**Guarded FPV micro quadcopter with lights, 95 mm class**

**Who and why**
- Pilots who race through video goggles in halls, garages and gardens. They hit walls and furniture, so the propellers need a guard.
- Lights and a buzzer let them tell craft apart and find one that is down.

**Goals and targets**
- Volume: 10,000 a year.
- Motor wheelbase: 95 mm, diagonally.
- Size ready to fly: within 145 × 145 mm in plan and 80 mm high.
- Mass with battery: 130 g at most.
- Full thrust: at least three times the weight.
- Full-throttle power: 200 W.
- Flight time: 3.6 minutes of mixed flying.
- A sideways knock of 20 N anywhere on the guard does no lasting damage.
- Camera tilt: adjustable by hand from 10 to 45 degrees upward.

**Must fit**
- Battery: three-cell lithium polymer, 11.1 V, 400 mAh, 48 × 24 × 17 mm, 38 g with plugs, XT30 connector.
- Two-cell packs (7.4 V) of the same outline must also fly it, with at least three quarters of the full thrust.
- Propellers: interchangeable with the usual 2-inch type, with a 1.5 mm bore and two M2 screws 5 mm apart.
- Camera: the usual 19 mm wide micro type with M2 side threads.
- Boards: the hobby's 20 × 20 mm M2 pattern.
- Video: 5.8 GHz goggles.

**Use and service**
- Dry weather only.
- Battery changed without tools; propellers and boards changed with hand tools.

**Our shop**
- We are a small-drone maker with plastics moulding and printing, machining, sheet-metal work, soft-goods cutting, circuit-board assembly and a hand assembly line. We also have the trade's usual suppliers of motors, electronics, batteries and fasteners.

The designer's answer:

**1. What the numbers ask for**

- At the 130 g limit the craft weighs 1.28 N. Three times that is 3.8 N, or 0.96 N a rotor. I aim at 1.2 N to leave some control in hand.
- The wheelbase puts the motors at ±33.6 mm in x and y, 67.2 mm from their neighbours. A 2-inch propeller sweeps a radius of 25.3 mm, so the body has 47.5 − 25.3 = 22.2 mm from the centre along each diagonal.
- The structural loads are 1.2 N up at each motor and 20 N sideways on the guard.

**2. One rim round four rotors**

- A single round hoop outside all four rotors needs a radius of 47.5 + 31.1 = 78.6 mm. That is 157 mm across, over the 145 mm limit.
- Four full rings fit the plan, but come within 16.4 mm of the centre, where the canopy is about 19 mm in radius on the diagonal. They also take about 750 mm of band against 500 mm.
- I choose one closed band with four lobes and four waists. It is 4.2 mm high and about 2.3 mm wide, and the blade tips run within its height. The nearest strut is 2.9 mm from the blade tips. The craft is 129 mm across.

**3. Battery below, boards stacked, camera on top**

- The pack could go inside the canopy, but then every battery change would mean opening it. Strapped under the floor, it changes by hand. Without legs the craft would land on its pack, and a dented pack can burn. Four legs on the frame, 24 mm long, therefore take the landings and hold the strap 4 mm off the ground.
- Laid flat, the four boards would cover about 2,600 mm², a 51 mm square. Its edges are over 25 mm from the centre, so it reaches under the blades whichever way it is turned. Stacked on the 20 mm pattern they fit.
- The camera hangs above the stack. The height limit allows this: 49.6 mm of craft on 20 mm of strap, pack and pad, with 4 mm of air below.

**4. A one-piece frame**

- A cut plate with screwed-on guards would put joints where the knocks arrive. At 10,000 a year a mould is justified, so floor, arms, legs, struts and rim are one polycarbonate moulding. It is tough, and it does not screen the aerials as carbon fibre would.
- The arms are 6 mm wide and 3 mm thick. At the canopy's foot, 1.2 N × 26 mm over 8.9 mm³ gives 3.5 MPa, which is low.
- A leg stands under each arm, just inside the motor. A flat landing at 1 m/s brings 65 N mm. The arms give about 16 N/mm each, so they bend 1.4 mm and carry 23 N apiece: 23 N × 18 mm / 8.9 mm³ = 46 MPa, below yield, and the pack stays off the ground.
- Four struts per motor carry the rim. At its root each is about 2.7 mm wide and 2.4 mm thick, with rounded lower edges. One strut alone would see 20 N × 16 mm / 2.2 mm³, over 140 MPa, and polycarbonate yields near 60. The closed rim has to share the knock among struts.

**5. Motors and propellers**

- The propeller sits directly on a bought 1104 outrunner. At 43,000 rpm I estimate 1.1 to 1.2 N of lift for 6 to 8 mN m.
- The motor gives 1.27 mN m/A × (7 − 0.6) A = 8.1 mN m for 30 s, and 5.6 mN m steadily at 5 A. Full throttle is therefore for bursts. A stator 3 mm high instead of 4 would give about three quarters of that, 6.1 mN m, which falls short if the propeller takes the upper estimate.
- A winding of about 4,600 rpm/V would suit three cells, but on 7.4 V it stays below 34,000 rpm. That is under 63% of the thrust. I take 7,500 rpm/V and let the flight controller hold each motor to 6.8 V on any pack. The motors now depend on that firmware limit.
- The propellers are clear polycarbonate, two of each hand. Our moulding shop's least wall in this plastic is 1 mm, so the blades are 1.05 mm thick outboard with blunt edges, which costs some efficiency.
- Two M2 screws carry the torque: 8 N mm / 5 mm = 1.6 N each. A clip under the lower bearing takes the shaft's upward pull.

**6. Canopy and camera**

- A frosted polycarbonate shell with 1.2 mm walls spreads the LEDs' light. Its flat cheeks stand 19 mm apart and are squeezed onto the camera by two M2 screws, so friction holds the tilt.
- Its lens window allows 8 to 53 degrees.
- It clears the blades by about 2.8 mm.

**7. Electronics, heat and wiring**

- From the bottom, the stack holds the speed controller, flight controller, video transmitter, and LED and buzzer board. The flight controller floats in silicone grommets to keep vibration from its inertial sensor. Brass sleeves carry the clamp load past them.
- Full throttle takes 18 A from three cells, all through the speed controller. It relies on air from the propellers, through two floor windows and the open nose. Its temperature at full throttle is still to be measured.
- Each motor's three leads run between guide walls, along the arm and through a canopy notch to their pads.
- The board harnesses have eight, six and four wires, so none fits another's socket. Camera and receiver each have a three-pole plug, with the same power pins.

**8. Making**

- Moulded: frame, canopy, propellers. The canopy's warning is to be pad-printed; it isn't in the model yet. The frame's sprue stands mid-floor and is drilled out by the 9 mm centre hole.
- Assembled in house: speed controller, flight controller and LED board, all on FR4.
- Die-cut: the foam battery pad.
- Bought: motors, transmitter, camera, receiver, aerial, battery, strap, fuse, plugs, spacers, grommets and screws. The machine screws have dry nylon patches, because liquid thread lock cracks polycarbonate.

**9. Assembly and service**

1. Fit the stack screws and lower nuts, stick on the pad and thread the strap.
2. Lay in the speed controller, screw down the motors, and solder their twelve leads while the board lies open.
3. Stack the flight controller, transmitter with aerial, and LED board; fit the nuts, fix the aerial's stem with a bead of silicone, and plug the harnesses.
4. Tape the receiver to its wall in the nose.
5. Screw the camera into the canopy, plug it in, and fix the canopy with four screws from below.
6. Fit the propellers, then the battery.

A propeller comes off with two screws. The upper boards come out after the canopy, four nuts and the silicone bead that holds the aerial's stem. Changing a motor, the speed controller or a blown fuse needs soldering.

**10. Check against the brief**

| Target | Verdict |
|---|---|
| 10,000 a year | To be tested; the moulds suit it, hand assembly is the open point |
| Wheelbase 95 mm | Met |
| 145 × 145 × 80 mm | Met: 129 × 129 × 74 mm |
| 130 g | To be tested; the pieces come to 126 g, and wires and board components to about 4 g, which leaves nothing for motor plugs |
| Thrust three times weight | To be tested; estimate 3.4 to 3.8 at 130 g |
| 200 W | To be tested; 6.8 V × 7 A × 4 = 190 W at the motors, plus up to 7 W for the other electronics and the loss in the speed controller |
| 3.6 minutes | To be tested; 4.44 Wh allows an average of 74 W |
| 20 N on the guard | Not shown; at over 140 MPa on one strut, the rim must share the load among at least three. Work that out before the mould is cut, thicken the struts if it falls short, then test |
| Tilt 10 to 45 degrees | Met: 8 to 53 |
| Two-cell packs | Thrust and video to be tested; full power would draw about 27 A at 7.4 V, so sag matters. Cells at 3.5 V give 7 V before any sag, too little for a transmitter that needs 7 V, so this one runs on the flight controller's 5 V. That converter needs 5.5 V, and with an estimated 40 mΩ in pack and leads 7 V − 27 A × 0.04 Ω leaves 5.9 V |
| Battery, propeller, camera and board fits, 5.8 GHz video | Met: strapped space for 48 × 24 × 17 mm, 1.49 mm shaft with M2 threads 5 mm apart, 19 mm between the cheeks, 20 × 20 mm stack, 5.8 GHz transmitter; video on two cells to be tested |
| Lights and buzzer | To be tested; eight LEDs must show through the frosted shell, and the buzzer be heard from under it |
| Service | Met for battery, propellers and upper boards; missed for the speed controller, which needs a soldering iron; will the buyer accept that, or plugs and their mass? |

Known weak spots:

- The guard is open above and below, as is usual on racing craft, so the blades can cut fingers. A warning in black on the canopy's spine, behind the lens, is to tell the pilot to disarm before anyone reaches for the craft, and to take the propellers off for bench work.
- The speed controller can overheat if run long in still air. A temperature sensor among its transistors reports over the throttle wires, and from 100 °C the flight controller eases all four motors alike, down to half thrust. That leaves 4 × 0.55 N, 1.7 times the weight, which is enough to land. Whether it stops the heating is to be tested.
- The pack has no fuse. The craft's red lead has one of 30 A at the plug, since full power on two cells takes 27 A. Whether it blows soon enough on a short is to be tested with both packs. A short on the pack's side of it stays unprotected: does the buyer want the pack's maker to add a fuse there?
- The legs are reckoned for flat ground at 1 m/s. Harder landings, sliding ones and those on one leg are to be tested. The 4 mm of air less the 1.4 mm of bend leaves 2.6 mm, so a crash, or a landing on a stone higher than that, can still dent the pack, and a dented pack must not be flown or charged again.

**11. Cut fingers and burning packs**

Legs and fuse are in the model that follows. Their tests hold up its release, as do those of the guard's struts, of the speed controller's heat and of video on two cells. The model has no motor plugs: they wait for the buyer's word, and their mass would have to be saved elsewhere. Cut fingers stay an open point too: should bars close the guard above and below, at a cost in mass and thrust? That is for the buyer to say.

design.py (build123d, millimetres) builds the pieces and their assembly, and ends with product, the parts list, where each made piece names the folder of its shop programs. Its other words: bodies: what moves as one, the first standing still; joins: how the copies of a body hold; joints: a tree, each at 0 in the pose drawn; holds_by: the pair that keeps a setting, or hand, or load; cables: drawn only; order: each copy with the way it comes from, and how far; show: about six seconds of the product at work; in_place: wound, tied or threaded where it sits; yearly: how many are made in a year; spec: the ratings, loads, sizes and flows of such a product; drives: what moves each axis; balances: it walks, flies, swims or balances. Part 1 of 2:

FILE: design.py
"""95 mm guarded FPV quadcopter with a lit canopy, standing on four legs. The nose points to -y."""

import functools
import math

from build123d import *


# Layout
WHEELBASE = 95
MOTOR_XY = WHEELBASE / 2 / math.sqrt(2)
DRAFT = 2
M2, M2_PITCH, M2_CLEAR = 2, 0.4, 2.2

# Frame; its heights count from its underside
FLOOR_T = 3
PAD_D, PAD_RELIEF_D = 16.5, 5.4  # the relief clears bearing flange and clip
COLLAR_H, COLLAR_BORE, COLLAR_INSET = 2, 13.9, 0.1  # each motor's base stands in a shallow cup
GUIDE_L, GUIDE_W, GUIDE_GAP = 14.5, 7.4, 4.8  # two walls lead its wires out of the cup onto the arm
ARM_W, ARM_ROOT_R, STRUT_BLEND_R = 6, 1.2, 0.5
BAR_W, BAR_T, BAR_BOW = 3, 2.8, 2.2
LEG, LEG_R, LEG_INSET, LEG_FLARE = (3.4, 5), 1.2, 8.5, 0.8  # size along and across the arm; inset from the motor's axis
RIM_TOP, RIM_H, RIM_W = 20, 4.2, 2.3
LOBE_R, WAIST_R = 28.9, 12.6  # both at the rim's inner top edge
RIM_INNER_LEAN, RIM_OUTER_LEAN = 6, 7.5
WAIST_CENTRE = MOTOR_XY + math.sqrt((LOBE_R + WAIST_R) ** 2 - MOTOR_XY**2)
WAIST_ARC = 2 * math.degrees(math.asin(MOTOR_XY / (LOBE_R + WAIST_R)))
LOBE_ARC = 90 + WAIST_ARC
STRUT_W, STRUT_T, STRUT_PITCH, STRUTS = 2.9, 2.4, 60, 4
STRUT_ROOT_R, KNEE_Z, FLARE_R, STRUT_PROUD = 10, 5.9, 3.4, 0.25  # its flat inner face is a chord of the rim
CENTRE_HOLE_D, VENT_Y, VENT_SIZE = 9, 13, (9, 8)  # air enters by two windows in the floor and under the open nose
RECEIVER_Y, RECEIVER_WALL = -21.2, (8, 1.4, 9)  # the receiver's seat in the nose, in cool air and away from the transmitter
STRAP_SLOT, CHANNEL_DEPTH = (2.4, 13), 1.2
CAPACITOR_AT, CAPACITOR_RECESS = (4.1, 8), (11.4, 5, 0.7)  # two bulk capacitors hang under the speed controller, over a recess in the floor
STACK_PITCH = 20  # standard 20 x 20 M2 flight stack
HEAD_SEAT_D, HEAD_SEAT_H = 4.4, 1.6  # screw heads lie sunk above the battery

# Canopy; its heights count from the frame's floor
WALL = 1.2
CORNER_R, BOSS_ROOT_R = WALL / 2, WALL / 4  # in the corners between walls (one wall more round their backs), and where a boss meets the wall
# height, half width, front, rear, how far the nose stands out of the front, how far the front shoulders are drawn in to clear the blades
# (higher up they are let out, to clear the corners of the camera's case as it tilts)
HOOD = [(0, 21.2, -21.8, 21.2, 10.6, 0), (8, 20.3, -21.5, 20.3, 8, 1), (16, 19.1, -21.1, 19, 5.4, 1.4), (23, 17.6, -20.6, 17.3, 3.2, 1),
        (29, 15.9, -19.9, 15.3, 1.2, 0.4), (34, 14.2, -18.7, 13.2, 0.3, -0.4), (38.5, 12.2, -16.8, 10.5, 0, -0.6), (42, 9.8, -14.3, 7.6, 0, -0.3),
        (44.3, 7.1, -11.5, 4.4, 0, 0), (45.5, 4.2, -8.4, 1.1, 0, 0), (46, 1.5, -5.3, -2, 0, 0)]
NOSE_SHARE = 0.47  # of the hood's width
WING = [(0, 29.8), (6, 27.9), (12, 24.1), (19, 18.4), (24, 13.6)]  # height, tip
WING_Y, WING_TIP_R, WING_SWEEP, WING_ROOT = 0.5, 4.5, 32, 8
SPINE_W, SPINE_H, SPINE_FRONT = 12, 0.6, -14
RIB = [(0, 9.5, -18.9, 1.7), (13, 8, -17.6, 1.9), (24, 7.4, -17, 1.8), (29.5, 6.8, -16.5, 0.6)]  # height, x, y, radius
CHEEK_R, CHEEK_Z, CHEEK_FLARE, CHEEK_DRAFT = 11.5, 34, 22, 1
WINDOW_Y, WINDOW_Z, WINDOW_SLOPE = -15.1, 37.8, 54.5
WINDOW = [(-3, -8.6, 4.8, 11.6), (6, -11.9, 18.9, 15.6)]  # out of the slope, lower end, upper end, width
LEAD_NOTCH, LEAD_NOTCH_ANGLE = (5.6, 2.8), 47
TAIL_NOTCH = (12, 14.5)  # passes the power lead and the 10.6 x 8.5 grip of a micro USB B plug
WING_SCREW_X, TAIL_SCREW_X, TAIL_SCREW_Y = 24, 8.4, 16.3
TAIL_SCREWS = [(-TAIL_SCREW_X, TAIL_SCREW_Y), (TAIL_SCREW_X, TAIL_SCREW_Y)]
CANOPY_SCREWS = [(-WING_SCREW_X, WING_Y), (WING_SCREW_X, WING_Y), *TAIL_SCREWS]
BOSS_D, BOSS_PILOT_D, BOSS_PILOT_DEPTH = 4.2, 1.7, 7.6

# Camera: 19 mm micro size with M2 side pivots
CAMERA_W, CAMERA_H, CAMERA_BACK, CAMERA_FRONT = 19, 14, 2.7, 4.5
BARREL_D, BARREL_END, LENS_D, LENS_END = 11.4, 8, 10, 10.3
PIVOT_Y, PIVOT_Z, PIVOT_DEPTH = -7.5, 32.7, 3.5
CAMERA_TILT, TILT_RANGE = 20, [-12, 33]  # 8 to 53 degrees up, between the ends of the lens window

# Motor 1104, bought wound and balanced, with nine teeth and twelve poles; its heights count from the pad
MOTOR_PCD = 9  # standard 11xx mount, four M2
BASE_D, BASE_T = 13.6, 2.5
SCALLOP_R, SCALLOP_AT = 2.6, 6.4  # ways for air and leads
SHOULDER_D, STATOR_Z, TUBE_D, TUBE_TOP = 5.8, 3.8, 5, 7.8
BEARING_BORE, BEARING_D, BEARING_W, FLANGE_D, FLANGE_T = 1.5, 4, 2, 5, 0.6  # F681XZZ
INNER_RING_D, BALL_D, BALL_PCD, BALLS = 2.1, 0.7, 2.7, 7
STATOR_D, STACK_H, YOKE_D, TEETH = 11, 4, 6.4, 9
TOOTH_W, SHOE_T, SLOT_GAP = 1.2, 0.6, 0.8  # over the epoxy coat
COIL = [(3.2, 2.15, 4.9), (4.65, 3.1, 5.4)]  # radius, width, height
RING_D, RING_BORE, RING_Z, RING_H = 14.3, 13.3, 3, 5.8
POLES, MAGNET_T, MAGNET_H, MAGNET_ARC = 12, 0.9, 4.5, 24  # north and south in turn
BELL_Z, BELL_H, BELL_RIM_H, BELL_HUB_D = RING_Z + RING_H, 2.7, 0.7, 7.8
SPIGOT_BORE, SPIGOT_H, RECESS_Z = 12.5, 0.7, 0.1
SPOKES, SPOKE_W, SPOKE_ROOT_R, FLUTE_R = 5, 1.6, 0.6, 0.35
SHAFT_D, SHAFT_FOOT, SHAFT_TOP = 1.49, -2, 15
WASHER_D, WASHER_T = 2.1, 0.3
CLIP_D, CLIP_T = 2.9, 0.3  # retaining ring of size 1.2
GROOVE_D, GROOVE_W = 1.2, CLIP_T + 0.1  # leaves the rotor its end play
GROOVE_TOP = -FLANGE_T - WASHER_T
MOTOR_KV, MOTOR_OHMS, MOTOR_RPM = 7500, 0.15, 43000  # rpm per volt; the least between two leads; with the propeller's load
IDLE_AMPS, MOTOR_AMPS, MOTOR_PEAK_AMPS = 0.6, 5, 7  # iron loss and friction; steady; for 30 s
MOTOR_KT = 60 / (2 * math.pi * MOTOR_KV)  # N m per A
MOTOR_VOLTS = MOTOR_RPM / MOTOR_KV + MOTOR_OHMS * MOTOR_PEAK_AMPS  # the most that the bridges pass on

# Propeller, 2 inch; T-mount: 1.5 bore and two M2 at 5. At 43,000 rpm it lifts 110 to 125 g and takes 6 to 8 N mm, at drag coefficients of 0.05 to 0.08.
PROP_Z, BLADES = BELL_Z + BELL_H, 3
HUB_D, HUB_H, HUB_BORE, HUB_HOLE_D, PROP_SCREW_PITCH = 9.6, 5.5, 1.55, M2_CLEAR, 5
# radius, centres of the leading and the trailing edge, their heights, greatest thickness
BLADE = [(3.7, 1.8, -1.8, 4, 1.1, 1.3), (7, 3.9, -2.7, 4.3, 0.9, 1.2), (11, 4.4, -3, 4.2, 1, 1.1), (15, 4.3, -3.2, 4.1, 1.2, 1.05),
         (19, 3.5, -3.8, 3.9, 1.5, 1.05), (22.5, 2.1, -4.6, 3.5, 1.7, 1.05), (24.7, -0.3, -5.2, 2.9, 1.8, 1.05)]
BLADE_CAMBER, NOSE_T = 0.05, 0.9  # shares of the chord and of the greatest thickness
TAIL_T = 0.9
AEROFOIL = [(0.1, 0.85), (0.3, 1), (0.6, 0.8), (0.85, 0.4)]  # share of the chord from the nose, share of the thickness above the trailing edge's

# name, side in x and y, hand (1 turns anticlockwise from above), angle as it stands
ROTORS = [("rotor 1", -1, 1, -1, 29), ("rotor 2", -1, -1, 1, 113), ("rotor 3", 1, 1, 1, -60), ("rotor 4", 1, -1, -1, -40)]

# Board stack, from the bottom; heights count from the frame's underside
NUT_AF, NUT_H, SPACER_D, SPACER_H, SHORT_SPACER_H = 4, 1.6, 4, 4, 2
# the flight controller floats in four silicone grommets; a brass sleeve in each carries the stack's clamp load
GROMMET_D, GROMMET_HOLE_D, GROMMET_SQUEEZE, GROMMET_SLEEVE = 4.6, 3.2, 0.2, (2.6, 2.1)
ESC_SIZE, ESC_OVER_PADS, ESC_TAB, ESC_T = 27, 31, 16.4, 1.6
FC_SIZE, VTX_SIZE, LED_SIZE, BOARD_T = 25, 24, 25, 1
ESC_Z = FLOOR_T + NUT_H
FC_Z = ESC_Z + ESC_T + SPACER_H
VTX_Z = FC_Z + BOARD_T + SPACER_H
LED_Z = VTX_Z + BOARD_T + SPACER_H
GROMMET_H = BOARD_T + 2 * (SPACER_H - SHORT_SPACER_H)
STACK_SCREW_L = 22
PHASE_PAD_X, PHASE_PAD_PITCH, BATTERY_PAD, BATTERY_HOLE_D = 14.4, 2.6, (2.6, 11), 1.8
SH_DEPTH, SH_H, SH_MOUTH, SH_POCKET, SH_GRIP, SH_SETBACK = 4.25, 2.95, 1.9, 3.2, 1.8, 0.7  # JST SH, 1 mm pitch
# poles, size of its board, height of its seat, edge that it faces, place along that edge, under the board
# each harness has its own number of poles; the two of three poles have 5 V and ground on the same pins
SOCKETS = {"esc": (8, ESC_SIZE, ESC_Z + ESC_T, -90, 0, False), "fc to esc": (8, FC_SIZE, FC_Z + BOARD_T, -90, 0, False),
           "fc to led": (6, FC_SIZE, FC_Z + BOARD_T, 0, 0, False), "led": (6, LED_SIZE, LED_Z, 0, 0, True),
           "fc to vtx": (4, FC_SIZE, FC_Z + BOARD_T, 180, 0, False), "vtx": (4, VTX_SIZE, VTX_Z + BOARD_T, 180, 0, False),
           "camera": (3, LED_SIZE, LED_Z, 90, 2.6, True), "receiver": (3, LED_SIZE, LED_Z, -90, 0, True)}
POLE_COUNTS = sorted({socket[0] for socket in SOCKETS.values()})
SHIELD, SHIELD_Y, BUTTON, BUTTON_X = (12, 10, 1.6), -1.5, (3.4, 2.6, 1.4), 5.2  # on the transmitter
UFL_AT, UFL_D, UFL_H = (4.2, 6.4), 2, 1.25  # Hirose U.FL
STEM_D, STEM_Z, AERIAL_RUN, AERIAL_BEND_R, AERIAL_RISE, AERIAL_LEAN = 1.1, 1.7, 1.8, 3.3, 3.5, 34
STEM_NOTCH_W, STEM_Y = 1.2, UFL_AT[1] + AERIAL_RUN + AERIAL_BEND_R  # the stem rises through a notch in the LED board
BEAD = (6, 2.2, 3)  # silicone that holds the stem there
BUZZER_D, BUZZER_H = 9, 4.2
RECEIVER = (10, 3, 14)  # it stands upright in the nose

# Battery, three cells, under the frame
BATTERY = (24, 48, 17)
STRAP_W, STRAP_T, STRAP_HEAD = 12, 1, (16, 17)
FOAM, FOAM_ARM, FOAM_T = (22, 26), 15, 2  # a cross that leaves the stack screws and the floor's windows free
LIFT = 4  # air under the strap, as the craft stands on its legs
DECK = LIFT + STRAP_T + BATTERY[2] + FOAM_T  # the frame's underside above the ground
XT30_W, XT30_H, XT30_PITCH, XT30_AT = 10.2, 5.2, 5, (19, -4)
XT30_MALE_L, XT30_FEMALE_L, XT30_NOSE = 12, 7, 5.5
FUSE, FUSE_X = (3.1, 10.1, 3.1), -2.9  # behind the plug's plus pole
BALANCE, BALANCE_PITCH, BALANCE_AT, BALANCE_TURN = (11.4, 7.8, 4.2), 2.5, (-3.8, -45), -22  # JST XH, four poles
PHASE_WIRE, SIGNAL_WIRE, POWER_WIRE, BALANCE_WIRE = 0.9, 0.6, 2.3, 1.5
# each motor wire's bends above the floor, as place and direction, and the direction in which it lands on its pad
PHASE_WAYS = [[((14.1, 10.3, 3.3), (0.4, -1, 0.5)), (-0.1, -1, -0.2)],
              [((14.9, 10.2, 2.1), (0.6, -1, 0.3)), ((16, 7, 3.4), (-0.1, -1, 0.4)), (-1, -1, -0.4)],
              [((15.2, 9.6, 0.6), (0.5, -1, 0.1)), ((17.3, 5.4, 2.3), (0, -1, 0.7)), (-1, -0.5, -0.2)]]
SLEEVE, SLEEVE_FROM, SLEEVE_TO = (3.9, 1.9), 32, 39.5  # along the arm

UP, DOWN = (Align.CENTER, Align.CENTER, Align.MIN), (Align.CENTER, Align.CENTER, Align.MAX)


def tan(degrees):
    return math.tan(math.radians(degrees))


# ---------------------------------------------------------------- frame

def rim_inner(z):
    return LOBE_R - (RIM_TOP - z) * tan(RIM_INNER_LEAN)


def rim_outer(z):
    return LOBE_R + RIM_W - (RIM_TOP - z) * tan(RIM_OUTER_LEAN)


def rim_section():
    low = RIM_TOP - RIM_H
    with BuildSketch() as section:
        Polygon((rim_inner(low), low), (rim_outer(low), low), (rim_outer(RIM_TOP), RIM_TOP), (LOBE_R, RIM_TOP), align=None)
        fillet(section.vertices().group_by(Axis.Y)[-1], 0.9)
        fillet(section.vertices().group_by(Axis.Y)[0].sort_by(Axis.X)[-1], 0.5)
    return section.sketch


def strut():
    """Runs out along +X from a motor's axis, rises a little, and bends up into the rim with a flare."""
    low = RIM_TOP - RIM_H
    top, root, heel = low + 0.8, PAD_D / 2 - 1, KNEE_Z - STRUT_T
    with BuildPart() as rod:
        with BuildSketch(Plane.XZ) as side:
            Polygon((root, FLOOR_T), (root, FLOOR_T - STRUT_T), (STRUT_ROOT_R, FLOOR_T - STRUT_T), (rim_outer(heel), heel), (rim_outer(top) - 0.45, top),
                    (rim_inner(top) + 0.1, top), (rim_inner(low) - STRUT_PROUD, low), (rim_inner(KNEE_Z) - STRUT_PROUD, KNEE_Z), (STRUT_ROOT_R, FLOOR_T), align=None)
            for corner, radius in (((rim_outer(heel), heel), 3.2), ((rim_inner(KNEE_Z), KNEE_Z), 1.8), ((STRUT_ROOT_R, 0), 10)):
                fillet(side.vertices().sort_by_distance(corner)[0], radius)
        extrude(amount=3 * FLARE_R, both=True)
        with BuildSketch(Plane.YZ):
            with BuildLine():
                flank = PolarLine((STRUT_W / 2 - KNEE_Z * tan(1.5), 0), low - FLARE_R + 0.4, 88.5)
                flare = JernArc(flank @ 1, flank % 1, FLARE_R, -58)
                lap = Line(flare @ 1, flare @ 1 + (flare % 1) * 3)
                Polyline(lap @ 1, (0, (lap @ 1).Y), (0, 0), flank @ 0)
            make_face()
            mirror(about=Plane.YZ)
        extrude(amount=2 * LOBE_R, mode=Mode.INTERSECT)
        back = [f for f in rod.faces() if abs(f.center().Y) < 0.1 and f.center().Z < top - 0.1 and f.normal_at().Z < -0.01]
        fillet([e for f in back for e in f.edges() if abs(e.center().Y) > 1], 0.8)
    return rod.part


def bar():
    """Ties two motor pads; it lies along Y and bows out toward +X."""
    with BuildPart() as tie:
        with BuildLine() as path:
            SagittaArc((0, -MOTOR_XY), (0, MOTOR_XY), -BAR_BOW)
        with BuildSketch(Plane((BAR_BOW, 0, BAR_T / 2 + 0.1), x_dir=(1, 0, 0), z_dir=(0, -1, 0))) as section:
            Trapezoid(BAR_W, BAR_T, 90 - DRAFT, rotation=180)
            fillet(section.vertices(), 0.7)
        sweep(path=path.line)
    return tie.part


def pad_outline(inset=0):
    """A motor's round pad, and toward -X the wider end of its arm."""
    with BuildSketch() as outline:
        Circle(PAD_D / 2 - inset)
        Rectangle(GUIDE_L - inset, GUIDE_W - 2 * inset, align=(Align.MAX, Align.CENTER))
        fillet([v for v in outline.vertices() if -PAD_D / 2 < v.X < 0], ARM_ROOT_R + inset)
    return outline.sketch


def leg():
    """Stands under a motor pad, on the side toward the centre, and spreads where it meets the pad."""
    with BuildPart() as post:
        for z, spread in ((-DECK, (LEG_FLARE - DECK) * tan(1)), (-LEG_FLARE, 0), (0.2, LEG_FLARE + 0.2)):
            with BuildSketch(Plane((-LEG_INSET, 0, z))):
                RectangleRounded(LEG[0] + 2 * spread, LEG[1] + 2 * spread, LEG_R + spread)
        loft(ruled=True)
    return post.part


def motor_pad():
    with BuildPart() as pad:
        with BuildSketch(Plane.XY.offset(FLOOR_T)):
            add(pad_outline())
        extrude(amount=-FLOOR_T, taper=DRAFT)
    return pad.part


def motor_cup():
    """A collar on the pad, which runs out along the arm as two guide walls."""
    with BuildPart() as cup:
        with BuildSketch(Plane.XY.offset(FLOOR_T)):
            add(pad_outline(COLLAR_INSET))
            Circle(COLLAR_BORE / 2, mode=Mode.SUBTRACT)
            Rectangle(GUIDE_L, GUIDE_GAP, align=(Align.MAX, Align.CENTER), mode=Mode.SUBTRACT)
        extrude(amount=COLLAR_H, taper=DRAFT / 2)
    return cup.part


def receiver_seat():
    """A tongue of the floor under the nose, with an upright wall at its tip."""
    width, thickness, height = RECEIVER_WALL
    with BuildPart() as seat:
        with BuildSketch(Plane((0, RECEIVER_Y - thickness, FLOOR_T))):
            Rectangle(width, 4 * thickness, align=(Align.CENTER, Align.MIN))
        extrude(amount=-FLOOR_T / 2, taper=DRAFT)
        with BuildSketch(Plane((0, RECEIVER_Y - thickness, FLOOR_T))):
            Rectangle(width, thickness, align=(Align.CENTER, Align.MIN))
        extrude(amount=height, taper=DRAFT / 2)
    return seat.part


def wing_section(tip, inset=0):
    """A wing toward +X: a round tip and two swept edges."""
    radius = WING_TIP_R - inset
    apex = tip - WING_TIP_R + radius / math.sin(math.radians(WING_SWEEP))
    half = (apex - WING_ROOT) * tan(WING_SWEEP)
    with BuildSketch() as section:
        Polygon((apex, 0), (WING_ROOT, half), (WING_ROOT, -half), align=None)
        fillet(section.vertices().sort_by(Axis.X)[-1], radius)
    return section.sketch


def floor_window(width, length, radius):
    """A hole through the floor, wider below."""
    with BuildPart() as window:
        for z in (0, FLOOR_T):
            draft = (FLOOR_T - z) * tan(1)
            with BuildSketch(Plane.XY.offset(z)):
                RectangleRounded(width + 2 * draft, length + 2 * draft, radius + draft)
        loft(ruled=True)
    return window.part


@functools.cache
def make_frame():
    with BuildPart() as lobe:
        revolve(Plane.XZ.rotated((0, 0, -LOBE_ARC / 2)) * rim_section(), Axis.Z, LOBE_ARC)
        with PolarLocations(0, STRUTS, -STRUT_PITCH * (STRUTS - 1) / 2, STRUT_PITCH * STRUTS):
            add(strut())
    with BuildPart() as waist:
        revolve(Plane.XZ.rotated((0, 0, -WAIST_ARC / 2)) * Pos(-LOBE_R - WAIST_R, 0) * rim_section(), Axis.Z, WAIST_ARC)
    with BuildPart() as frame:
        Cone(HOOD[0][1] - FLOOR_T * tan(DRAFT), HOOD[0][1], FLOOR_T, align=UP)  # the floor follows the canopy's foot
        for turn in (0, 180):
            extrude(Pos(0, WING_Y, FLOOR_T) * Rot(0, 0, turn) * wing_section(WING[0][1]), -FLOOR_T, taper=DRAFT)
        for turn in (45, -45):  # arms
            with BuildSketch(Plane.XY.offset(FLOOR_T)):
                Rectangle(WHEELBASE, ARM_W, rotation=turn)
            extrude(amount=-FLOOR_T, taper=DRAFT)
        upright = [e for e in frame.edges().filter_by_position(Axis.Z, 0.1, FLOOR_T - 0.1) if e.center().length < WHEELBASE / 4]
        fillet([e for e in upright if abs(abs(abs(e.center().X) - abs(e.center().Y)) / math.sqrt(2) - ARM_W / 2) < 0.1], ARM_ROOT_R)
        add(receiver_seat())
        with PolarLocations(WHEELBASE / 2, 4, 45):
            add(motor_pad())
        with PolarLocations(WHEELBASE / 2, 4, 45):
            add(lobe.part)
        roots = frame.edges(Select.LAST).filter_by_position(Axis.Z, 0.1, FLOOR_T - 0.1)
        fillet([e for e in roots if math.hypot(abs(e.center().X) - MOTOR_XY, abs(e.center().Y) - MOTOR_XY) < PAD_D / 2], STRUT_BLEND_R)
        with PolarLocations(MOTOR_XY, 4):
            add(bar())
        with PolarLocations(WHEELBASE / 2, 4, 45):
            add(motor_cup())
            add(leg())
        with PolarLocations(WAIST_CENTRE, 4):
            add(waist.part)
        Cylinder(CENTRE_HOLE_D / 2, FLOOR_T, align=UP, mode=Mode.SUBTRACT)  # drilled; it takes the sprue away
        with GridLocations(0, 2 * VENT_Y, 1, 2):
            add(floor_window(*VENT_SIZE, 2), mode=Mode.SUBTRACT)
        with GridLocations(BATTERY[0] + STRAP_SLOT[0], 0, 2, 1):
            add(floor_window(*STRAP_SLOT, 0.4), mode=Mode.SUBTRACT)
        with Locations((0, 0, FLOOR_T)):  # the strap lies sunk under the speed controller
            Box(BATTERY[0] + STRAP_SLOT[0], STRAP_SLOT[1] - 0.4, CHANNEL_DEPTH, align=DOWN, mode=Mode.SUBTRACT)
        with BuildSketch(Plane((0, CAPACITOR_AT[1], FLOOR_T))):
            RectangleRounded(*CAPACITOR_RECESS[:2], 0.5)
        extrude(amount=-CAPACITOR_RECESS[2], taper=DRAFT, mode=Mode.SUBTRACT)
        with GridLocations(2 * MOTOR_XY, 2 * MOTOR_XY, 2, 2):
            Cylinder(PAD_RELIEF_D / 2, FLOOR_T, align=UP, mode=Mode.SUBTRACT)
            with PolarLocations(MOTOR_PCD / 2, 4):
                Cylinder(M2_CLEAR / 2, FLOOR_T, align=UP, mode=Mode.SUBTRACT)
        with Locations(*GridLocations(STACK_PITCH, STACK_PITCH, 2, 2), *CANOPY_SCREWS):
            Cylinder(M2_CLEAR / 2, FLOOR_T, align=UP, mode=Mode.SUBTRACT)
            Cylinder(HEAD_SEAT_D / 2, HEAD_SEAT_H, align=UP, mode=Mode.SUBTRACT)
        with BuildSketch():  # the tail's seats open to the edge
            for x, y in TAIL_SCREWS:
                SlotCenterPoint(Vector(x, y) * 1.1, (x, y), HEAD_SEAT_D)
        extrude(amount=HEAD_SEAT_H, mode=Mode.SUBTRACT)
    return frame.part


# ---------------------------------------------------------------- canopy

def hood_point(a, b, shoulder, turn):
    """On an ellipse, counted from its front; both front quarters are drawn in, or let out, at their middles."""
    pull = shoulder * math.sin(2 * turn) ** 2 * (math.cos(turn) > 0)
    return Vector((a - pull) * math.sin(turn), -(b - pull) * math.cos(turn))


def hood(inset):
    """The dome with its pointed nose, inset from the outer skin."""
    with BuildPart() as dome:
        for k, (z, half, front, rear, nose, shoulder) in enumerate(HOOD):
            below, above = HOOD[max(k - 1, 0)], HOOD[min(k + 1, len(HOOD) - 1)]
            slope = math.atan2(below[1] - above[1], above[0] - below[0]) if k else 0
            side, drop = inset * math.cos(slope), inset * math.sin(slope)
            a, b, middle = half - side, (rear - front) / 2 - side, (front + rear) / 2
            point, start = nose * (1 - 0.03 * inset), math.asin(NOSE_SHARE)
            turns = [start + (2 * math.pi - 2 * start) * i / 16 for i in range(17)]
            across = [-1, -0.7, -0.4, -0.18, 0, 0.18, 0.4, 0.7, 1]
            beak = [(math.hypot(1, 0.2) - math.hypot(t, 0.2)) / (math.hypot(1, 0.2) - 0.2) for t in across]
            with BuildSketch(Plane.XY.offset(z - drop)):
                with BuildLine():
                    add(Edge.make_spline([hood_point(a, b, shoulder, t) + (0, middle) for t in turns], parameters=turns))
                    add(Edge.make_spline([hood_point(a, b, shoulder, math.asin(NOSE_SHARE * t)) + (0, middle - point * g) for t, g in zip(across, beak)], parameters=across))
                make_face()
        loft()
    return dome.part


def wing(inset):
    with BuildPart() as fin:
        loft([Pos(0, 0, z) * wing_section(tip - inset * z / 80, inset) for z, tip in WING])
    return fin.part


def winged_hood(inset):
    """The dome and both wings, blended where they meet."""
    with BuildPart() as shell:
        add(hood(inset))
        with Locations(Pos(0, WING_Y), Pos(0, WING_Y) * Rot(0, 0, 180)):
            add(wing(inset))
        fillet([e for e in shell.edges(Select.NEW) if e.center().Z > WALL], CORNER_R + inset)
    return shell.part


def cheek(inset):
    """What is scooped out of the +X side, round the camera's pivot."""
    flat = CAMERA_W / 2 + WALL - inset
    with BuildPart() as scoop:
        for out in (0, 12):
            radius = CHEEK_R + inset * 0.7 + out * tan(CHEEK_FLARE)
            with BuildSketch(Plane((flat + out, PIVOT_Y, PIVOT_Z), x_dir=(0, 1, 0), z_dir=(1, 0, tan(CHEEK_DRAFT)))):
                with BuildLine():
                    bottom = CenterArc((0, CHEEK_Z - PIVOT_Z), radius, 185, 170)
                    Polyline(bottom @ 1, bottom @ 1 + (bottom % 1) * 20, bottom @ 0 - (bottom % 0) * 20, bottom @ 0)
                make_face()
        loft(ruled=True)
        fillet(scoop.faces().sort_by(Axis.X)[0].edges().sort_by(Axis.Z)[:-1], CORNER_R + inset)
    return scoop.part


def lens_window():
    """It flares upward, so that it draws without a side core."""
    slope = Plane((0, WINDOW_Y, WINDOW_Z), x_dir=(1, 0, 0), z_dir=(0, -tan(WINDOW_SLOPE), 1))
    with BuildPart() as window:
        for out, lower, upper, width in WINDOW:
            with BuildSketch(slope.offset(out)):
                with Locations((0, (lower + upper) / 2)):
                    Ellipse((upper - lower) / 2, width / 2, rotation=90)
        loft(ruled=True)
    return window.part


@functools.cache
def canopy_notches():
    """Ways for the motor leads, and in the tail for the power lead and the USB plug."""
    ways = [(LEAD_NOTCH, turn) for turn in (LEAD_NOTCH_ANGLE, -LEAD_NOTCH_ANGLE, 180 - LEAD_NOTCH_ANGLE, 180 + LEAD_NOTCH_ANGLE)]
    with BuildPart() as notches:
        for (width, height), turn in [*ways, (TAIL_NOTCH, 90)]:
            with BuildSketch(Plane.YZ.rotated((0, 0, turn)).offset(15)) as arch:
                Trapezoid(width, height, 90 - DRAFT, align=(Align.CENTER, Align.MIN))
                fillet(arch.vertices().group_by(Axis.Y)[-1], 1.2)
            extrude(amount=10)
    return notches.part


@functools.cache
def canopy_skin():
    """The canopy's outside as one solid."""
    with BuildPart() as spine:
        with BuildSketch(Plane.XZ.offset(-SPINE_FRONT)):
            Trapezoid(SPINE_W + 2 * HOOD[-1][0] * tan(DRAFT), HOOD[-1][0] + 2, 90 - DRAFT, align=(Align.CENTER, Align.MIN))
        extrude(amount=-2 * HOOD[0][1])
        add(hood(-SPINE_H), mode=Mode.INTERSECT)
    with BuildPart() as rib:
        for z, x, y, radius in RIB:
            with BuildSketch(Plane((x, y, z))):
                Circle(radius)
        loft(ruled=True)
    with BuildPart() as skin:
        add(winged_hood(0))
        add(spine.part)
        add([rib.part, rib.part.mirror(Plane.YZ)])
        add([cheek(0), cheek(0).mirror(Plane.YZ)], mode=Mode.SUBTRACT)
        add(lens_window(), mode=Mode.SUBTRACT)
    return skin.part


@functools.cache
def canopy_room():
    """The hollow inside the canopy, with the pilot holes of its four screw bosses."""
    with BuildPart() as room:
        add(winged_hood(WALL))
        add([cheek(WALL), cheek(WALL).mirror(Plane.YZ)], mode=Mode.SUBTRACT)
        fillet(room.edges(Select.NEW), CORNER_R)
        with BuildSketch():  # each boss is tied to the wall behind it
            for x, y in CANOPY_SCREWS:
                SlotCenterPoint(Vector(x, y) * 1.2, (x, y), BOSS_D)
        extrude(amount=PIVOT_Z, taper=-0.5, mode=Mode.SUBTRACT)
        fillet([e for e in room.edges(Select.NEW) if e.center().Z > WALL], BOSS_ROOT_R)
        with Locations(*CANOPY_SCREWS):
            Cone(BOSS_PILOT_D / 2 + BOSS_PILOT_DEPTH / 2 * tan(0.6), BOSS_PILOT_D / 2 - BOSS_PILOT_DEPTH / 2 * tan(0.6), BOSS_PILOT_DEPTH, align=UP)
    return room.part


@functools.cache
def make_canopy():
    with BuildPart() as canopy:
        add(canopy_skin())
        add(canopy_room(), mode=Mode.SUBTRACT)
        add(canopy_notches(), mode=Mode.SUBTRACT)
        with Locations((0, PIVOT_Y, PIVOT_Z)):
            Cylinder(M2_CLEAR / 2, 2 * CAMERA_W, rotation=(0, 90, 0), mode=Mode.SUBTRACT)
    return canopy.part


# ---------------------------------------------------------------- propeller

def camber_line(lead, trail, lead_z, trail_z):
    nose, tail = Vector(lead, lead_z), Vector(trail, trail_z)
    return Edge.make_three_point_arc(tail, (nose + tail) / 2 + (nose - tail).rotate(Axis.Z, 90) * BLADE_CAMBER, nose)


def aerofoil(camber, thick):
    """A round nose, the greatest thickness at three tenths of the chord, and a slimmer round tail."""
    stations = [(0, NOSE_T * thick), *[(along, TAIL_T + share * (thick - TAIL_T)) for along, share in AEROFOIL], (1, TAIL_T)]
    with BuildSketch() as section:
        with BuildLine():
            upper, lower = (Spline([camber @ (1 - along) + (camber % (1 - along)).rotate(Axis.Z, side) * t / 2 for along, t in stations]) for side in (90, -90))
            ThreePointArc(upper @ 0, camber @ 1 + (camber % 1) * 0.42 * NOSE_T * thick, lower @ 0)
            ThreePointArc(upper @ 1, camber @ 0 - (camber % 0) * 0.45 * TAIL_T, lower @ 1)
        make_face()
    return section.sketch


def blade():
    """A blade along +X that leads toward +Y."""
    with BuildPart() as vane:
        loft([Plane.YZ.offset(radius) * aerofoil(camber_line(*edges), thick) for radius, *edges, thick in BLADE])
    return vane.part


@functools.cache
def make_propeller_ccw():
    with BuildPart() as propeller:
        with BuildSketch(Plane.XZ.rotated((0, 0, 180 / BLADES))):  # the hub draws both ways from its middle
            end = HUB_D / 2 - HUB_H / 2 * tan(DRAFT)
            Polygon((0, 0), (end, 0), (HUB_D / 2, HUB_H / 2), (end, HUB_H), (0, HUB_H), align=None)
        revolve(axis=Axis.Z)
        with PolarLocations(0, BLADES):
            add(blade())
        Cylinder(HUB_BORE / 2, HUB_H, align=UP, mode=Mode.SUBTRACT)
        with PolarLocations(PROP_SCREW_PITCH / 2, 4):  # two take the screws, two core out the hub
            Cone(HUB_HOLE_D / 2 + HUB_H * tan(0.6), HUB_HOLE_D / 2, HUB_H, align=UP, mode=Mode.SUBTRACT)
    return propeller.part


def make_propeller_cw():
    with BuildPart() as propeller:
        add(make_propeller_ccw())
        mirror(about=Plane.XZ, mode=Mode.REPLACE)
    return propeller.part


# ---------------------------------------------------------------- motor

def make_motor_base():
    with BuildPart() as base:
        Cylinder(BASE_D / 2, BASE_T, align=UP)
        Cylinder(SHOULDER_D / 2, STATOR_Z, align=UP)
        Cylinder(TUBE_D / 2, TUBE_TOP, align=UP)
        chamfer(base.edges().filter_by(GeomType.CIRCLE).group_by(SortBy.RADIUS)[-1], 0.3)
        Cylinder(BEARING_D / 2, TUBE_TOP, align=UP, mode=Mode.SUBTRACT)
        with PolarLocations(SCALLOP_AT, 4, 45):
            Cylinder(SCALLOP_R, BASE_T, align=UP, mode=Mode.SUBTRACT)
        with PolarLocations(MOTOR_PCD / 2, 4):
            Cylinder(M2 / 2, BASE_T, align=UP, mode=Mode.SUBTRACT)  # tapped M2
    return base.part


def make_stator_core():
    """The interlocked stack of 0.2 mm sheets in its epoxy coat."""
    with BuildSketch() as slots:
        Circle(STATOR_D / 2 - SHOE_T)
        Circle(YOKE_D / 2, mode=Mode.SUBTRACT)
        with PolarLocations(STATOR_D / 4, TEETH):
            Rectangle(STATOR_D / 2, TOOTH_W, mode=Mode.SUBTRACT)
        with PolarLocations(STATOR_D / 2, TEETH, 180 / TEETH):
            Rectangle(3 * SHOE_T, SLOT_GAP)
    with BuildPart() as core:
        add(tube(STATOR_D, TUBE_D, STACK_H))
        extrude(slots.sketch, STACK_H, dir=(0, 0, 1), mode=Mode.SUBTRACT)
    return core.part


def make_winding():
    """Nine coils, and the crossovers that join them under the stack."""
    with BuildPart() as coil:
        for radius, width, height in COIL:
            with BuildSketch(Plane.YZ.offset(radius)):
                RectangleRounded(width, height, 0.35 * width)
        loft(ruled=True)
        Box(STATOR_D, TOOTH_W, STACK_H, mode=Mode.SUBTRACT)
    with BuildPart() as winding:
        with BuildSketch(Plane.XY.offset(-0.1)):
            Circle(YOKE_D / 2 + 0.5)
            Circle(SHOULDER_D / 2 + 0.1, mode=Mode.SUBTRACT)
        extrude(amount=-0.6)
        with Locations((0, 0, STACK_H / 2)), PolarLocations(0, TEETH):
            add(coil.part)
    return winding.part


def make_rotor_ring():
    """The steel ring with its twelve magnets."""
    with BuildPart() as magnet:
        with BuildSketch(Plane.XZ), Locations((RING_BORE / 2, RING_H - SPIGOT_H)):
            Rectangle(MAGNET_T, MAGNET_H, align=(Align.MAX, Align.MAX))
        revolve(axis=Axis.Z, revolution_arc=MAGNET_ARC)
    with BuildPart() as ring:
        add(tube(RING_D, RING_BORE, RING_H))
        chamfer(ring.edges().filter_by(GeomType.CIRCLE).group_by(SortBy.RADIUS)[-1], 0.15)
        with PolarLocations(0, POLES, 3):
            add(magnet.part)
    return ring.part


def bell_windows():
    with BuildSketch() as windows:
        Circle(SPIGOT_BORE / 2)
        Circle(BELL_HUB_D / 2, mode=Mode.SUBTRACT)
        with PolarLocations(RING_D / 4, SPOKES):
            Rectangle(RING_D / 2, SPOKE_W, mode=Mode.SUBTRACT)
        fillet(windows.vertices(), SPOKE_ROOT_R)
    return windows.sketch


def make_bell():
    """A cone of five fluted spokes; a boss under its hub stands on the upper bearing."""
    boss = TUBE_TOP + FLANGE_T - BELL_Z
    rim, hub = Vector(RING_D / 2, 0, BELL_RIM_H), Vector(BELL_HUB_D / 2, 0, BELL_H)
    with BuildPart() as bell:
        with BuildSketch(Plane.XZ):
            Polygon((SHAFT_D / 2, boss), (INNER_RING_D / 2, boss), (INNER_RING_D / 2, RECESS_Z), (SPIGOT_BORE / 2, RECESS_Z), (SPIGOT_BORE / 2, -SPIGOT_H),
                    (RING_BORE / 2, -SPIGOT_H), (RING_BORE / 2, 0), (rim.X, 0), (rim.X, rim.Z), (hub.X, hub.Z), (SHAFT_D / 2, BELL_H), align=None)
        revolve(axis=Axis.Z)
        extrude(bell_windows(), BELL_H, dir=(0, 0, 1), mode=Mode.SUBTRACT)
        with PolarLocations(0, SPOKES), Locations(Plane((rim + hub) / 2 + (0, 0, FLUTE_R / 3), z_dir=rim - hub)):
            Cylinder(FLUTE_R, 2 * (rim - hub).length, mode=Mode.SUBTRACT)
        with GridLocations(PROP_SCREW_PITCH, 0, 2, 1):
            Cylinder(M2 / 2, BELL_H, align=UP, mode=Mode.SUBTRACT)  # tapped M2
    return bell.part


def make_shaft():
    with BuildPart() as shaft:
        with Locations((0, 0, SHAFT_FOOT)):
            Cylinder(SHAFT_D / 2, SHAFT_TOP - SHAFT_FOOT, align=UP)
        chamfer(shaft.edges().filter_by(GeomType.CIRCLE), 0.15)
        with BuildSketch(Plane.XY.offset(GROOVE_TOP)):
            Circle(SHAFT_D)
            Circle(GROOVE_D / 2, mode=Mode.SUBTRACT)
        extrude(amount=-GROOVE_W, mode=Mode.SUBTRACT)
    return shaft.part


def tube(outer, bore, height):
    with BuildPart() as sleeve:
        Cylinder(outer / 2, height, align=UP)
        Cylinder(bore / 2, height, align=UP, mode=Mode.SUBTRACT)
    return sleeve.part


def make_bearing_outer():
    """The flange stands on z = 0, the ring points down."""
    with BuildPart() as ring:
        Cylinder(FLANGE_D / 2, FLANGE_T, align=UP)
        Cylinder(BEARING_D / 2, BEARING_W - FLANGE_T, align=DOWN)
        with Locations((0, 0, FLANGE_T - BEARING_W / 2)):
            Cylinder(INNER_RING_D / 2 + 0.1, BEARING_W, mode=Mode.SUBTRACT)  # the shields' bore
            Cylinder(BALL_PCD / 2 + 0.2, BEARING_W - 0.5, mode=Mode.SUBTRACT)
            Torus(BALL_PCD / 2, BALL_D / 2 + 0.02, mode=Mode.SUBTRACT)
    return ring.part


def make_bearing_inner():
    with BuildPart() as ring:
        add(tube(INNER_RING_D, BEARING_BORE, BEARING_W))
        with Locations((0, 0, BEARING_W / 2)), PolarLocations(BALL_PCD / 2, BALLS, 20):
            Sphere(BALL_D / 2)
    return ring.part


def make_washer():
    return tube(WASHER_D, BEARING_BORE + 0.05, WASHER_T)


def make_clip():
    with BuildPart() as clip:
        with BuildSketch():
            Circle(CLIP_D / 2)
            Circle(GROOVE_D / 2, mode=Mode.SUBTRACT)
            Polygon((0, 0), (CLIP_D, -1.5 * CLIP_D), (CLIP_D, 1.5 * CLIP_D), align=None, mode=Mode.SUBTRACT)
        extrude(amount=CLIP_T)
    return clip.part


def make_lead_sleeve():
    with BuildPart() as sleeve:
        with BuildSketch(Plane.YZ):
            SlotOverall(*SLEEVE)
            SlotOverall(SLEEVE[0] - 0.7, SLEEVE[1] - 0.7, mode=Mode.SUBTRACT)
        extrude(amount=SLEEVE_TO - SLEEVE_FROM)
    return sleeve.part


# ---------------------------------------------------------------- boards

def board_outline(size, over_pads=0, notch=False):
    with BuildSketch() as outline:
        RectangleRounded(size, size, (size - STACK_PITCH) / 2)
        if over_pads:
            RectangleRounded(over_pads, ESC_TAB, 0.8)
            fillet([v for v in outline.vertices() if abs(abs(v.X) - size / 2) + abs(abs(v.Y) - ESC_TAB / 2) < 0.01], 0.8)
        if notch:
            SlotCenterPoint((UFL_AT[0], size / 2), (UFL_AT[0], STEM_Y - 0.15), STEM_NOTCH_W, mode=Mode.SUBTRACT)
            fillet([v for v in outline.vertices().group_by(Axis.Y)[-1] if abs(v.X - UFL_AT[0]) < STEM_NOTCH_W], 0.5)
    return outline.sketch


def board(outline, thickness, hole_d=M2_CLEAR):
    with BuildPart() as laminate:
        extrude(outline, thickness, dir=(0, 0, 1))
        with GridLocations(STACK_PITCH, STACK_PITCH, 2, 2):
            Hole(hole_d / 2)
    return laminate.part


def make_speed_controller():
    with BuildPart() as controller:
        add(board(board_outline(ESC_SIZE, ESC_OVER_PADS), ESC_T))
        with Locations((0, BATTERY_PAD[1])), GridLocations(2 * BATTERY_PAD[0], 0, 2, 1):
            Hole(BATTERY_HOLE_D / 2)
    return controller.part


def make_flight_controller():
    return board(board_outline(FC_SIZE), BOARD_T, GROMMET_HOLE_D)


def make_video_transmitter():
    """The module's board, with its converter below and its channel button, which is pressed from the front edge."""
    with BuildPart() as module:
        add(board(board_outline(VTX_SIZE), BOARD_T))
        with Locations((0, SHIELD_Y)):
            Box(SHIELD[0], SHIELD[1], 1.2, align=DOWN)
        with Locations((BUTTON_X, -VTX_SIZE / 2, BOARD_T)):
            Box(*BUTTON, align=(Align.CENTER, Align.MIN, Align.MIN))
        with Locations((BUTTON_X, -VTX_SIZE / 2, BOARD_T + BUTTON[2] / 2)):
            Box(BUTTON[0] / 2, 1.2, BUTTON[2] / 2, align=(Align.CENTER, Align.MAX, Align.CENTER))
    return module.part


def make_transmitter_shield():
    with BuildPart() as can:
        Box(*SHIELD, align=UP)
        fillet(can.edges().filter_by(Axis.Z), 0.6)
        offset(amount=-0.2, openings=can.faces().sort_by(Axis.Z)[0])
    return can.part


def make_led_board():
    return board(board_outline(LED_SIZE, notch=True), BOARD_T)


def make_socket(poles):
    """JST SH side entry; its mouth lies at x = 0 and faces +X."""
    with BuildPart() as socket:
        Box(SH_DEPTH, poles + 2, SH_H, align=(Align.MAX, Align.CENTER, Align.MIN))
        with Locations((0, 0, SH_H / 2)):
            Box(SH_POCKET, poles + 0.8, SH_MOUTH, align=(Align.MAX, Align.CENTER, Align.CENTER), mode=Mode.SUBTRACT)
    return socket.part


def make_plug(poles):
    with BuildPart() as plug:
        with Locations((0, 0, SH_H / 2)):
            Box(SH_POCKET, poles + 0.84, SH_MOUTH + 0.04, align=(Align.MAX, Align.CENTER, Align.CENTER))
            Box(SH_GRIP, poles + 2, SH_H - 0.4, align=(Align.MIN, Align.CENTER, Align.CENTER))
    return plug.part


def make_aerial_socket():
    with BuildPart() as socket:
        Box(2.6, 2.6, 0.35, align=UP)
        Cylinder(UFL_D / 2, UFL_H, align=UP)
    return socket.part


def make_aerial():
    """Sleeved dipole on a stiff coaxial stem, with its U.FL plug at the origin."""
    with BuildPart() as aerial:
        with BuildLine(Plane.YZ) as stem:
            Line((0, STEM_Z), (AERIAL_RUN, STEM_Z))
            JernArc((AERIAL_RUN, STEM_Z), (1, 0), AERIAL_BEND_R, 90)
            knee = (AERIAL_RUN + AERIAL_BEND_R, STEM_Z + AERIAL_BEND_R + AERIAL_RISE)
            Line((knee[0], knee[1] - AERIAL_RISE), knee)
            JernArc(knee, (0, 1), AERIAL_BEND_R, AERIAL_LEAN)
        foot = Plane(stem.line @ 1, z_dir=stem.line % 1)
        with BuildSketch(Plane.XZ):
            with Locations((0, STEM_Z)):
                Circle(STEM_D / 2)
        sweep(path=stem.line)
        with Locations(foot):
            Cylinder(1.4, 20, align=UP)
        fillet(aerial.faces().sort_by(Axis(foot.origin, foot.z_dir))[-1].edges(), 1)
        with Locations(foot.offset(1.5)):
            Cylinder(2.3, 12, align=UP)
        with Locations((0, 0, 0.35)):
            Cylinder(1.4, 2.05, align=UP)
        Cylinder(UFL_D / 2, UFL_H, align=UP, mode=Mode.SUBTRACT)
    return aerial.part


def make_aerial_bead():
    with BuildPart() as bead:
        with BuildSketch():
            SlotOverall(*BEAD[:2])
        extrude(amount=BEAD[2])
        fillet(bead.edges().group_by(Axis.Z)[-1], 0.5)
        Hole(STEM_D / 2)
    return bead.part


def make_buzzer():
    with BuildPart() as buzzer:
        Cylinder(BUZZER_D / 2, BUZZER_H, align=UP)
        fillet(buzzer.edges().group_by(Axis.Z)[-1], 0.4)
        with Locations((0, 0, BUZZER_H)):
            Hole(0.8, 1)
    return buzzer.part


def make_receiver():
    with BuildPart() as receiver:
        Box(*RECEIVER, align=(Align.CENTER, Align.MIN, Align.MIN))
        fillet(receiver.edges().filter_by(Axis.Z), 0.8)
    return receiver.part


# ---------------------------------------------------------------- camera

def make_camera():
    """It looks along -Y; the origin lies on its pivot."""
    with BuildPart() as case:
        with BuildSketch(Plane.XZ.offset(-CAMERA_BACK)):
            RectangleRounded(CAMERA_W - 1, CAMERA_H, 4)
        extrude(amount=CAMERA_BACK + CAMERA_FRONT)
        Cylinder(CAMERA_BACK - 0.2, CAMERA_W, rotation=(0, 90, 0))  # pivot lugs
        with BuildSketch(Plane.XZ):
            Circle(BARREL_D / 2)
        extrude(amount=BARREL_END)
        with BuildSketch(Plane.XZ.offset(CAMERA_FRONT)):
            Circle(LENS_D / 2 - 1)
        extrude(amount=BARREL_END, mode=Mode.SUBTRACT)
        with BuildSketch(Plane.XZ.offset(-CAMERA_BACK)):  # the open back, over its sensor board
            RectangleRounded(CAMERA_H - 3, CAMERA_H - 4, 1)
        extrude(amount=1, mode=Mode.SUBTRACT)
        with Locations(Plane.YZ.offset(CAMERA_W / 2), Plane.ZY.offset(CAMERA_W / 2)):
            Hole(M2 / 2, PIVOT_DEPTH)
    return case.part


def make_lens():
    with BuildPart() as lens:
        with BuildSketch(Plane.XZ.offset(CAMERA_FRONT)):
            Circle(LENS_D / 2 - 1)
        extrude(amount=BARREL_END - CAMERA_FRONT)
        with BuildSketch(Plane.XZ.offset(BARREL_END)):
            Circle(LENS_D / 2)
        extrude(amount=LENS_END - BARREL_END)
        chamfer(lens.edges().group_by(Axis.Y)[0], 0.3)
        with Locations(Plane.XZ.offset(LENS_END)):
            Cone(2, LENS_D / 2 - 1, 0.7, align=DOWN, mode=Mode.SUBTRACT)
        with Locations((0, 2.7 - LENS_END, 0)):
            Sphere(2.6, rotation=(90, 0, 0))  # front glass
    return lens.part


# ---------------------------------------------------------------- battery and power

def make_battery():
    with BuildPart() as pack:
        Box(*BATTERY, align=UP)
        fillet(pack.edges(), 2)
    return pack.part


def make_battery_pad():
    with BuildPart() as pad:
        with BuildSketch() as cross:
            Rectangle(FOAM[0], FOAM_ARM)
            Rectangle(FOAM_ARM, FOAM[1])
            with GridLocations(0, 2 * VENT_Y, 1, 2):
                Rectangle(*VENT_SIZE, mode=Mode.SUBTRACT)
            fillet(cross.vertices(), 1)
            Circle(CENTRE_HOLE_D / 2, mode=Mode.SUBTRACT)
        extrude(amount=FOAM_T)
    return pad.part


def make_strap():
    """Closed round battery and floor, with its slotted head standing out to the left."""
    height = DECK - LIFT + FLOOR_T - CHANNEL_DEPTH + STRAP_T
    with BuildPart() as strap:
        with BuildSketch(Plane.XZ) as loop:
            with Locations((0, height / 2)):
                Rectangle(BATTERY[0] + 2 * STRAP_T + 0.2, height)
            fillet(loop.vertices().group_by(Axis.Y)[0], 2 + STRAP_T)
            fillet(loop.vertices().group_by(Axis.Y)[-1], STRAP_T + 0.1)
            offset(loop.sketch, -STRAP_T, mode=Mode.SUBTRACT)
        extrude(amount=STRAP_W / 2, both=True)
        with BuildSketch(Plane((-BATTERY[0] / 2 - STRAP_T, 0, DECK - LIFT - FOAM_T - STRAP_T))):
            Rectangle(STRAP_HEAD[0] / 2, STRAP_W, align=(Align.MAX, Align.CENTER))
            with Locations((5.5 - STRAP_HEAD[0], 0)):
                RectangleRounded(11, STRAP_HEAD[1], 3)
                SlotOverall(STRAP_W + 0.5, 3.5, rotation=90, mode=Mode.SUBTRACT)
        extrude(amount=STRAP_T)
    return strap.part


def xt30_section(inset):
    """The XT30's keyed outline: plus lies at the square end, toward -X, and minus at the chamfered end."""
    with BuildSketch() as section:
        Rectangle(XT30_W - 2 * inset, XT30_H - 2 * inset)
        chamfer(section.vertices().group_by(Axis.X)[-1], 1.4 - inset / 2)
    return Plane.XZ * section.sketch


def make_power_plug():
    with BuildPart() as plug:
        extrude(xt30_section(0), XT30_MALE_L, dir=(0, 1, 0))
        extrude(xt30_section(0.6), XT30_NOSE, dir=(0, 1, 0), mode=Mode.SUBTRACT)
        with Locations(Plane.XZ.offset(-XT30_NOSE)), GridLocations(XT30_PITCH, 0, 2, 1):
            Cylinder(1, XT30_NOSE - 1, align=UP)
    return plug.part


def make_fuse():
    """In its sleeve; it starts at the plug's back, y = 0."""
    with BuildPart() as fuse:
        Box(*FUSE, align=(Align.CENTER, Align.MIN, Align.CENTER))
        fillet(fuse.edges().filter_by(Axis.Y), 0.5)
    return fuse.part


def make_battery_socket():
    with BuildPart() as socket:
        extrude(xt30_section(0), XT30_FEMALE_L, dir=(0, -1, 0))
        extrude(xt30_section(0.6), XT30_NOSE, dir=(0, 1, 0))
        with Locations(Plane.XZ.offset(-XT30_NOSE)), GridLocations(XT30_PITCH, 0, 2, 1):
            Hole(1, XT30_NOSE)
    return socket.part


def make_balance_plug():
    """Its wires enter at y = 0."""
    with BuildPart() as plug:
        Box(*BALANCE, align=(Align.CENTER, Align.MAX, Align.MIN))
        with Locations((0, -BALANCE[1] / 2, BALANCE[2])), GridLocations(BALANCE[0] - 1.6, 0, 2, 1):
            Box(0.8, BALANCE[1], 0.7, align=UP)  # keys
        with Locations(Plane.XZ.offset(BALANCE[1])), Locations((0, BALANCE[2] / 2)), GridLocations(BALANCE_PITCH, 0, 4, 1):
            Box(1.1, 1.1, 4, align=DOWN, mode=Mode.SUBTRACT)
    return plug.part

# ---------------------------------------------------------------- standard parts

def make_cap_screw(length):
    """ISO 4762 M2."""
    with BuildPart() as screw:
        Cylinder(1.9, 2, align=UP)
        chamfer(screw.edges().group_by(Axis.Z)[-1], 0.2)
        Cylinder(M2 / 2, length, align=DOWN)
        chamfer(screw.edges().group_by(Axis.Z)[0], 0.24)
        with BuildSketch(Plane.XY.offset(2)):
            RegularPolygon(0.75, 6, major_radius=False)
        extrude(amount=-1.1, mode=Mode.SUBTRACT)
    return screw.part


def make_pan_screw(length, head_d=4, point=0.24):
    """ISO 7045 M2, or with a long point the screw for plastics."""
    with BuildPart() as screw:
        Cylinder(head_d / 2, 1.6, align=UP)
        fillet(screw.edges().group_by(Axis.Z)[-1], 0.85)
        Cylinder(M2 / 2, length - point, align=DOWN)
        with Locations((0, 0, point - length)):
            Cone(M2 / 2 - min(point, 0.8), M2 / 2, point, align=DOWN)
        with Locations((0, 0, 1.6)), PolarLocations(0, 2, 0, 180):
            Box(2, 0.5, 0.95, align=DOWN, mode=Mode.SUBTRACT)
    return screw.part


def make_nut():
    with BuildPart() as nut:
        with BuildSketch():
            RegularPolygon(NUT_AF / 2, 6, major_radius=False, rotation=30)
            Circle(M2 / 2, mode=Mode.SUBTRACT)
        extrude(amount=NUT_H)
    return nut.part


def make_spacer(height):
    return tube(SPACER_D, M2_CLEAR, height)


def make_grommet():
    """At its free height, about the board's middle; the spacers squeeze each end down to the sleeve."""
    with BuildPart() as grommet:
        Cylinder(GROMMET_D / 2, GROMMET_H + 2 * GROMMET_SQUEEZE)
        fillet(grommet.edges().filter_by(GeomType.CIRCLE), 0.4)
        with Locations((0, 0, -BOARD_T / 2)):
            add(tube(2 * GROMMET_D, GROMMET_HOLE_D, BOARD_T), mode=Mode.SUBTRACT)
        Hole(GROMMET_SLEEVE[0] / 2)
    return grommet.part


def make_grommet_sleeve():
    return tube(*GROMMET_SLEEVE, GROMMET_H)


# ---------------------------------------------------------------- places

ON_FRAME = Pos(0, 0, DECK)
ON_FLOOR = Pos(0, 0, DECK + FLOOR_T)
MOTORS = [ON_FLOOR * Pos(sx * MOTOR_XY, sy * MOTOR_XY) for _, sx, sy, _, _ in ROTORS]
BELLS = [place * Rot(0, 0, rotor[4]) for place, rotor in zip(MOTORS, ROTORS)]
ARMS = [ON_FLOOR * Rot(0, 0, math.degrees(math.atan2(sy, sx))) for _, sx, sy, _, _ in ROTORS]
POSTS = [ON_FRAME * place for place in GridLocations(STACK_PITCH, STACK_PITCH, 2, 2)]
CAMERA = ON_FLOOR * Pos(0, PIVOT_Y, PIVOT_Z) * Rot(-CAMERA_TILT, 0, 0)
ON_VTX = ON_FRAME * Pos(0, 0, VTX_Z + BOARD_T)
RECEIVER_SEAT = ON_FLOOR * Pos(0, RECEIVER_Y) * Rot(DRAFT / 2, 0, 0)
XT30 = Pos(*XT30_AT, LIFT + XT30_H / 2)
BALANCE_PLUG = Pos(*BALANCE_AT, LIFT) * Rot(0, 0, BALANCE_TURN)
FLIP = Rot(180, 0, 0)


def socket_place(name):
    _, size, z, edge, along, under = SOCKETS[name]
    return ON_FRAME * Rot(0, 0, edge) * Pos(size / 2 - SH_SETBACK, along, z) * (FLIP if under else Pos())


def socket_places(poles):
    return [socket_place(name) for name in SOCKETS if SOCKETS[name][0] == poles]


if __name__ == "__main__":
    base, core, winding, ring = make_motor_base(), make_stator_core(), make_winding(), make_rotor_ring()
    bell, shaft, outer, inner, washer, clip = make_bell(), make_shaft(), make_bearing_outer(), make_bearing_inner(), make_washer(), make_clip()
    ccw, cw, sleeve, nut = make_propeller_ccw(), make_propeller_cw(), make_lead_sleeve(), make_nut()
    motor_screw, propeller_screw, stack_screw = make_cap_screw(5), make_cap_screw(8), make_pan_screw(STACK_SCREW_L)
    canopy_screw, camera_screw = make_pan_screw(8, 3.8, 1.6), make_pan_screw(4)
    spacer, short_spacer, grommet, grommet_sleeve = make_spacer(SPACER_H), make_spacer(SHORT_SPACER_H), make_grommet(), make_grommet_sleeve()
    sockets, plugs = {n: make_socket(n) for n in POLE_COUNTS}, {n: make_plug(n) for n in POLE_COUNTS}
    assembly = Compound(children=[
        ON_FRAME * make_frame(),  # Frame-1
        ON_FLOOR * make_canopy(),  # Canopy-1
        *[ON_FRAME * Pos(x, y, HEAD_SEAT_H) * FLIP * canopy_screw for x, y in CANOPY_SCREWS],  # Canopy screw
        CAMERA * make_camera(),  # Camera-1
        CAMERA * make_lens(),  # Camera lens-1
        *[CAMERA * Rot(0, side * 90, 0) * Pos(0, 0, CAMERA_W / 2 + WALL) * camera_screw for side in (-1, 1)],  # Camera screw
        *[m * base for m in MOTORS],  # Motor base
        *[m * Pos(0, 0, STATOR_Z) * core for m in MOTORS],  # Stator core
        *[m * Pos(0, 0, STATOR_Z) * winding for m in MOTORS],  # Motor winding
        *[m * seat * outer for m in MOTORS for seat in (FLIP, Pos(0, 0, TUBE_TOP))],  # Bearing outer ring
        *[b * Pos(0, 0, z) * inner for b in BELLS for z in (-FLANGE_T, TUBE_TOP + FLANGE_T - BEARING_W)],  # Bearing inner ring
        *[b * shaft for b in BELLS],  # Motor shaft
        *[b * Pos(0, 0, GROOVE_TOP) * washer for b in BELLS],  # Shaft washer
        *[b * Pos(0, 0, GROOVE_TOP - CLIP_T) * clip for b in BELLS],  # Shaft clip
        *[b * Pos(0, 0, BELL_Z) * bell for b in BELLS],  # Motor bell
        *[b * Pos(0, 0, RING_Z) * ring for b in BELLS],  # Rotor ring
        *[m * Pos(0, 0, -FLOOR_T) * hole * FLIP * motor_screw for m in MOTORS for hole in PolarLocations(MOTOR_PCD / 2, 4)],  # Motor screw
        *[arm * Pos(SLEEVE_FROM, 0, SLEEVE[1] / 2) * sleeve for arm in ARMS],  # Lead sleeve
        *[b * Pos(0, 0, PROP_Z) * ccw for b, rotor in zip(BELLS, ROTORS) if rotor[3] > 0],  # Propeller CCW
        *[b * Pos(0, 0, PROP_Z) * cw for b, rotor in zip(BELLS, ROTORS) if rotor[3] < 0],  # Propeller CW
        *[b * Pos(side * PROP_SCREW_PITCH / 2, 0, PROP_Z + HUB_H) * propeller_screw for b in BELLS for side in (-1, 1)],  # Propeller screw
        *[post * Pos(0, 0, HEAD_SEAT_H) * FLIP * stack_screw for post in POSTS],  # Stack screw
        *[post * Pos(0, 0, z) * nut for z in (FLOOR_T, LED_Z + BOARD_T) for post in POSTS],  # Stack nut
        *[post * Pos(0, 0, z) * short_spacer for z in (ESC_Z + ESC_T, VTX_Z - SHORT_SPACER_H) for post in POSTS],  # Short spacer
        *[post * Pos(0, 0, FC_Z + BOARD_T / 2) * grommet for post in POSTS],  # Damping grommet
        *[post * Pos(0, 0, ESC_Z + ESC_T + SHORT_SPACER_H) * grommet_sleeve for post in POSTS],  # Grommet sleeve
        *[post * Pos(0, 0, VTX_Z + BOARD_T) * spacer for post in POSTS],  # Spacer
        ON_FRAME * Pos(0, 0, ESC_Z) * make_speed_controller(),  # Speed controller-1
        ON_FRAME * Pos(0, 0, FC_Z) * make_flight_controller(),  # Flight controller-1
        ON_FRAME * Pos(0, 0, VTX_Z) * make_video_transmitter(),  # Video transmitter-1
        ON_VTX * Pos(0, SHIELD_Y) * make_transmitter_shield(),  # Transmitter shield-1
        ON_FRAME * Pos(0, 0, LED_Z) * make_led_board(),  # LED board-1
        *[place * sockets[8] for place in socket_places(8)],  # Socket 8 pole
        *[place * sockets[6] for place in socket_places(6)],  # Socket 6 pole
        *[place * sockets[4] for place in socket_places(4)],  # Socket 4 pole
        *[place * sockets[3] for place in socket_places(3)],  # Socket 3 pole
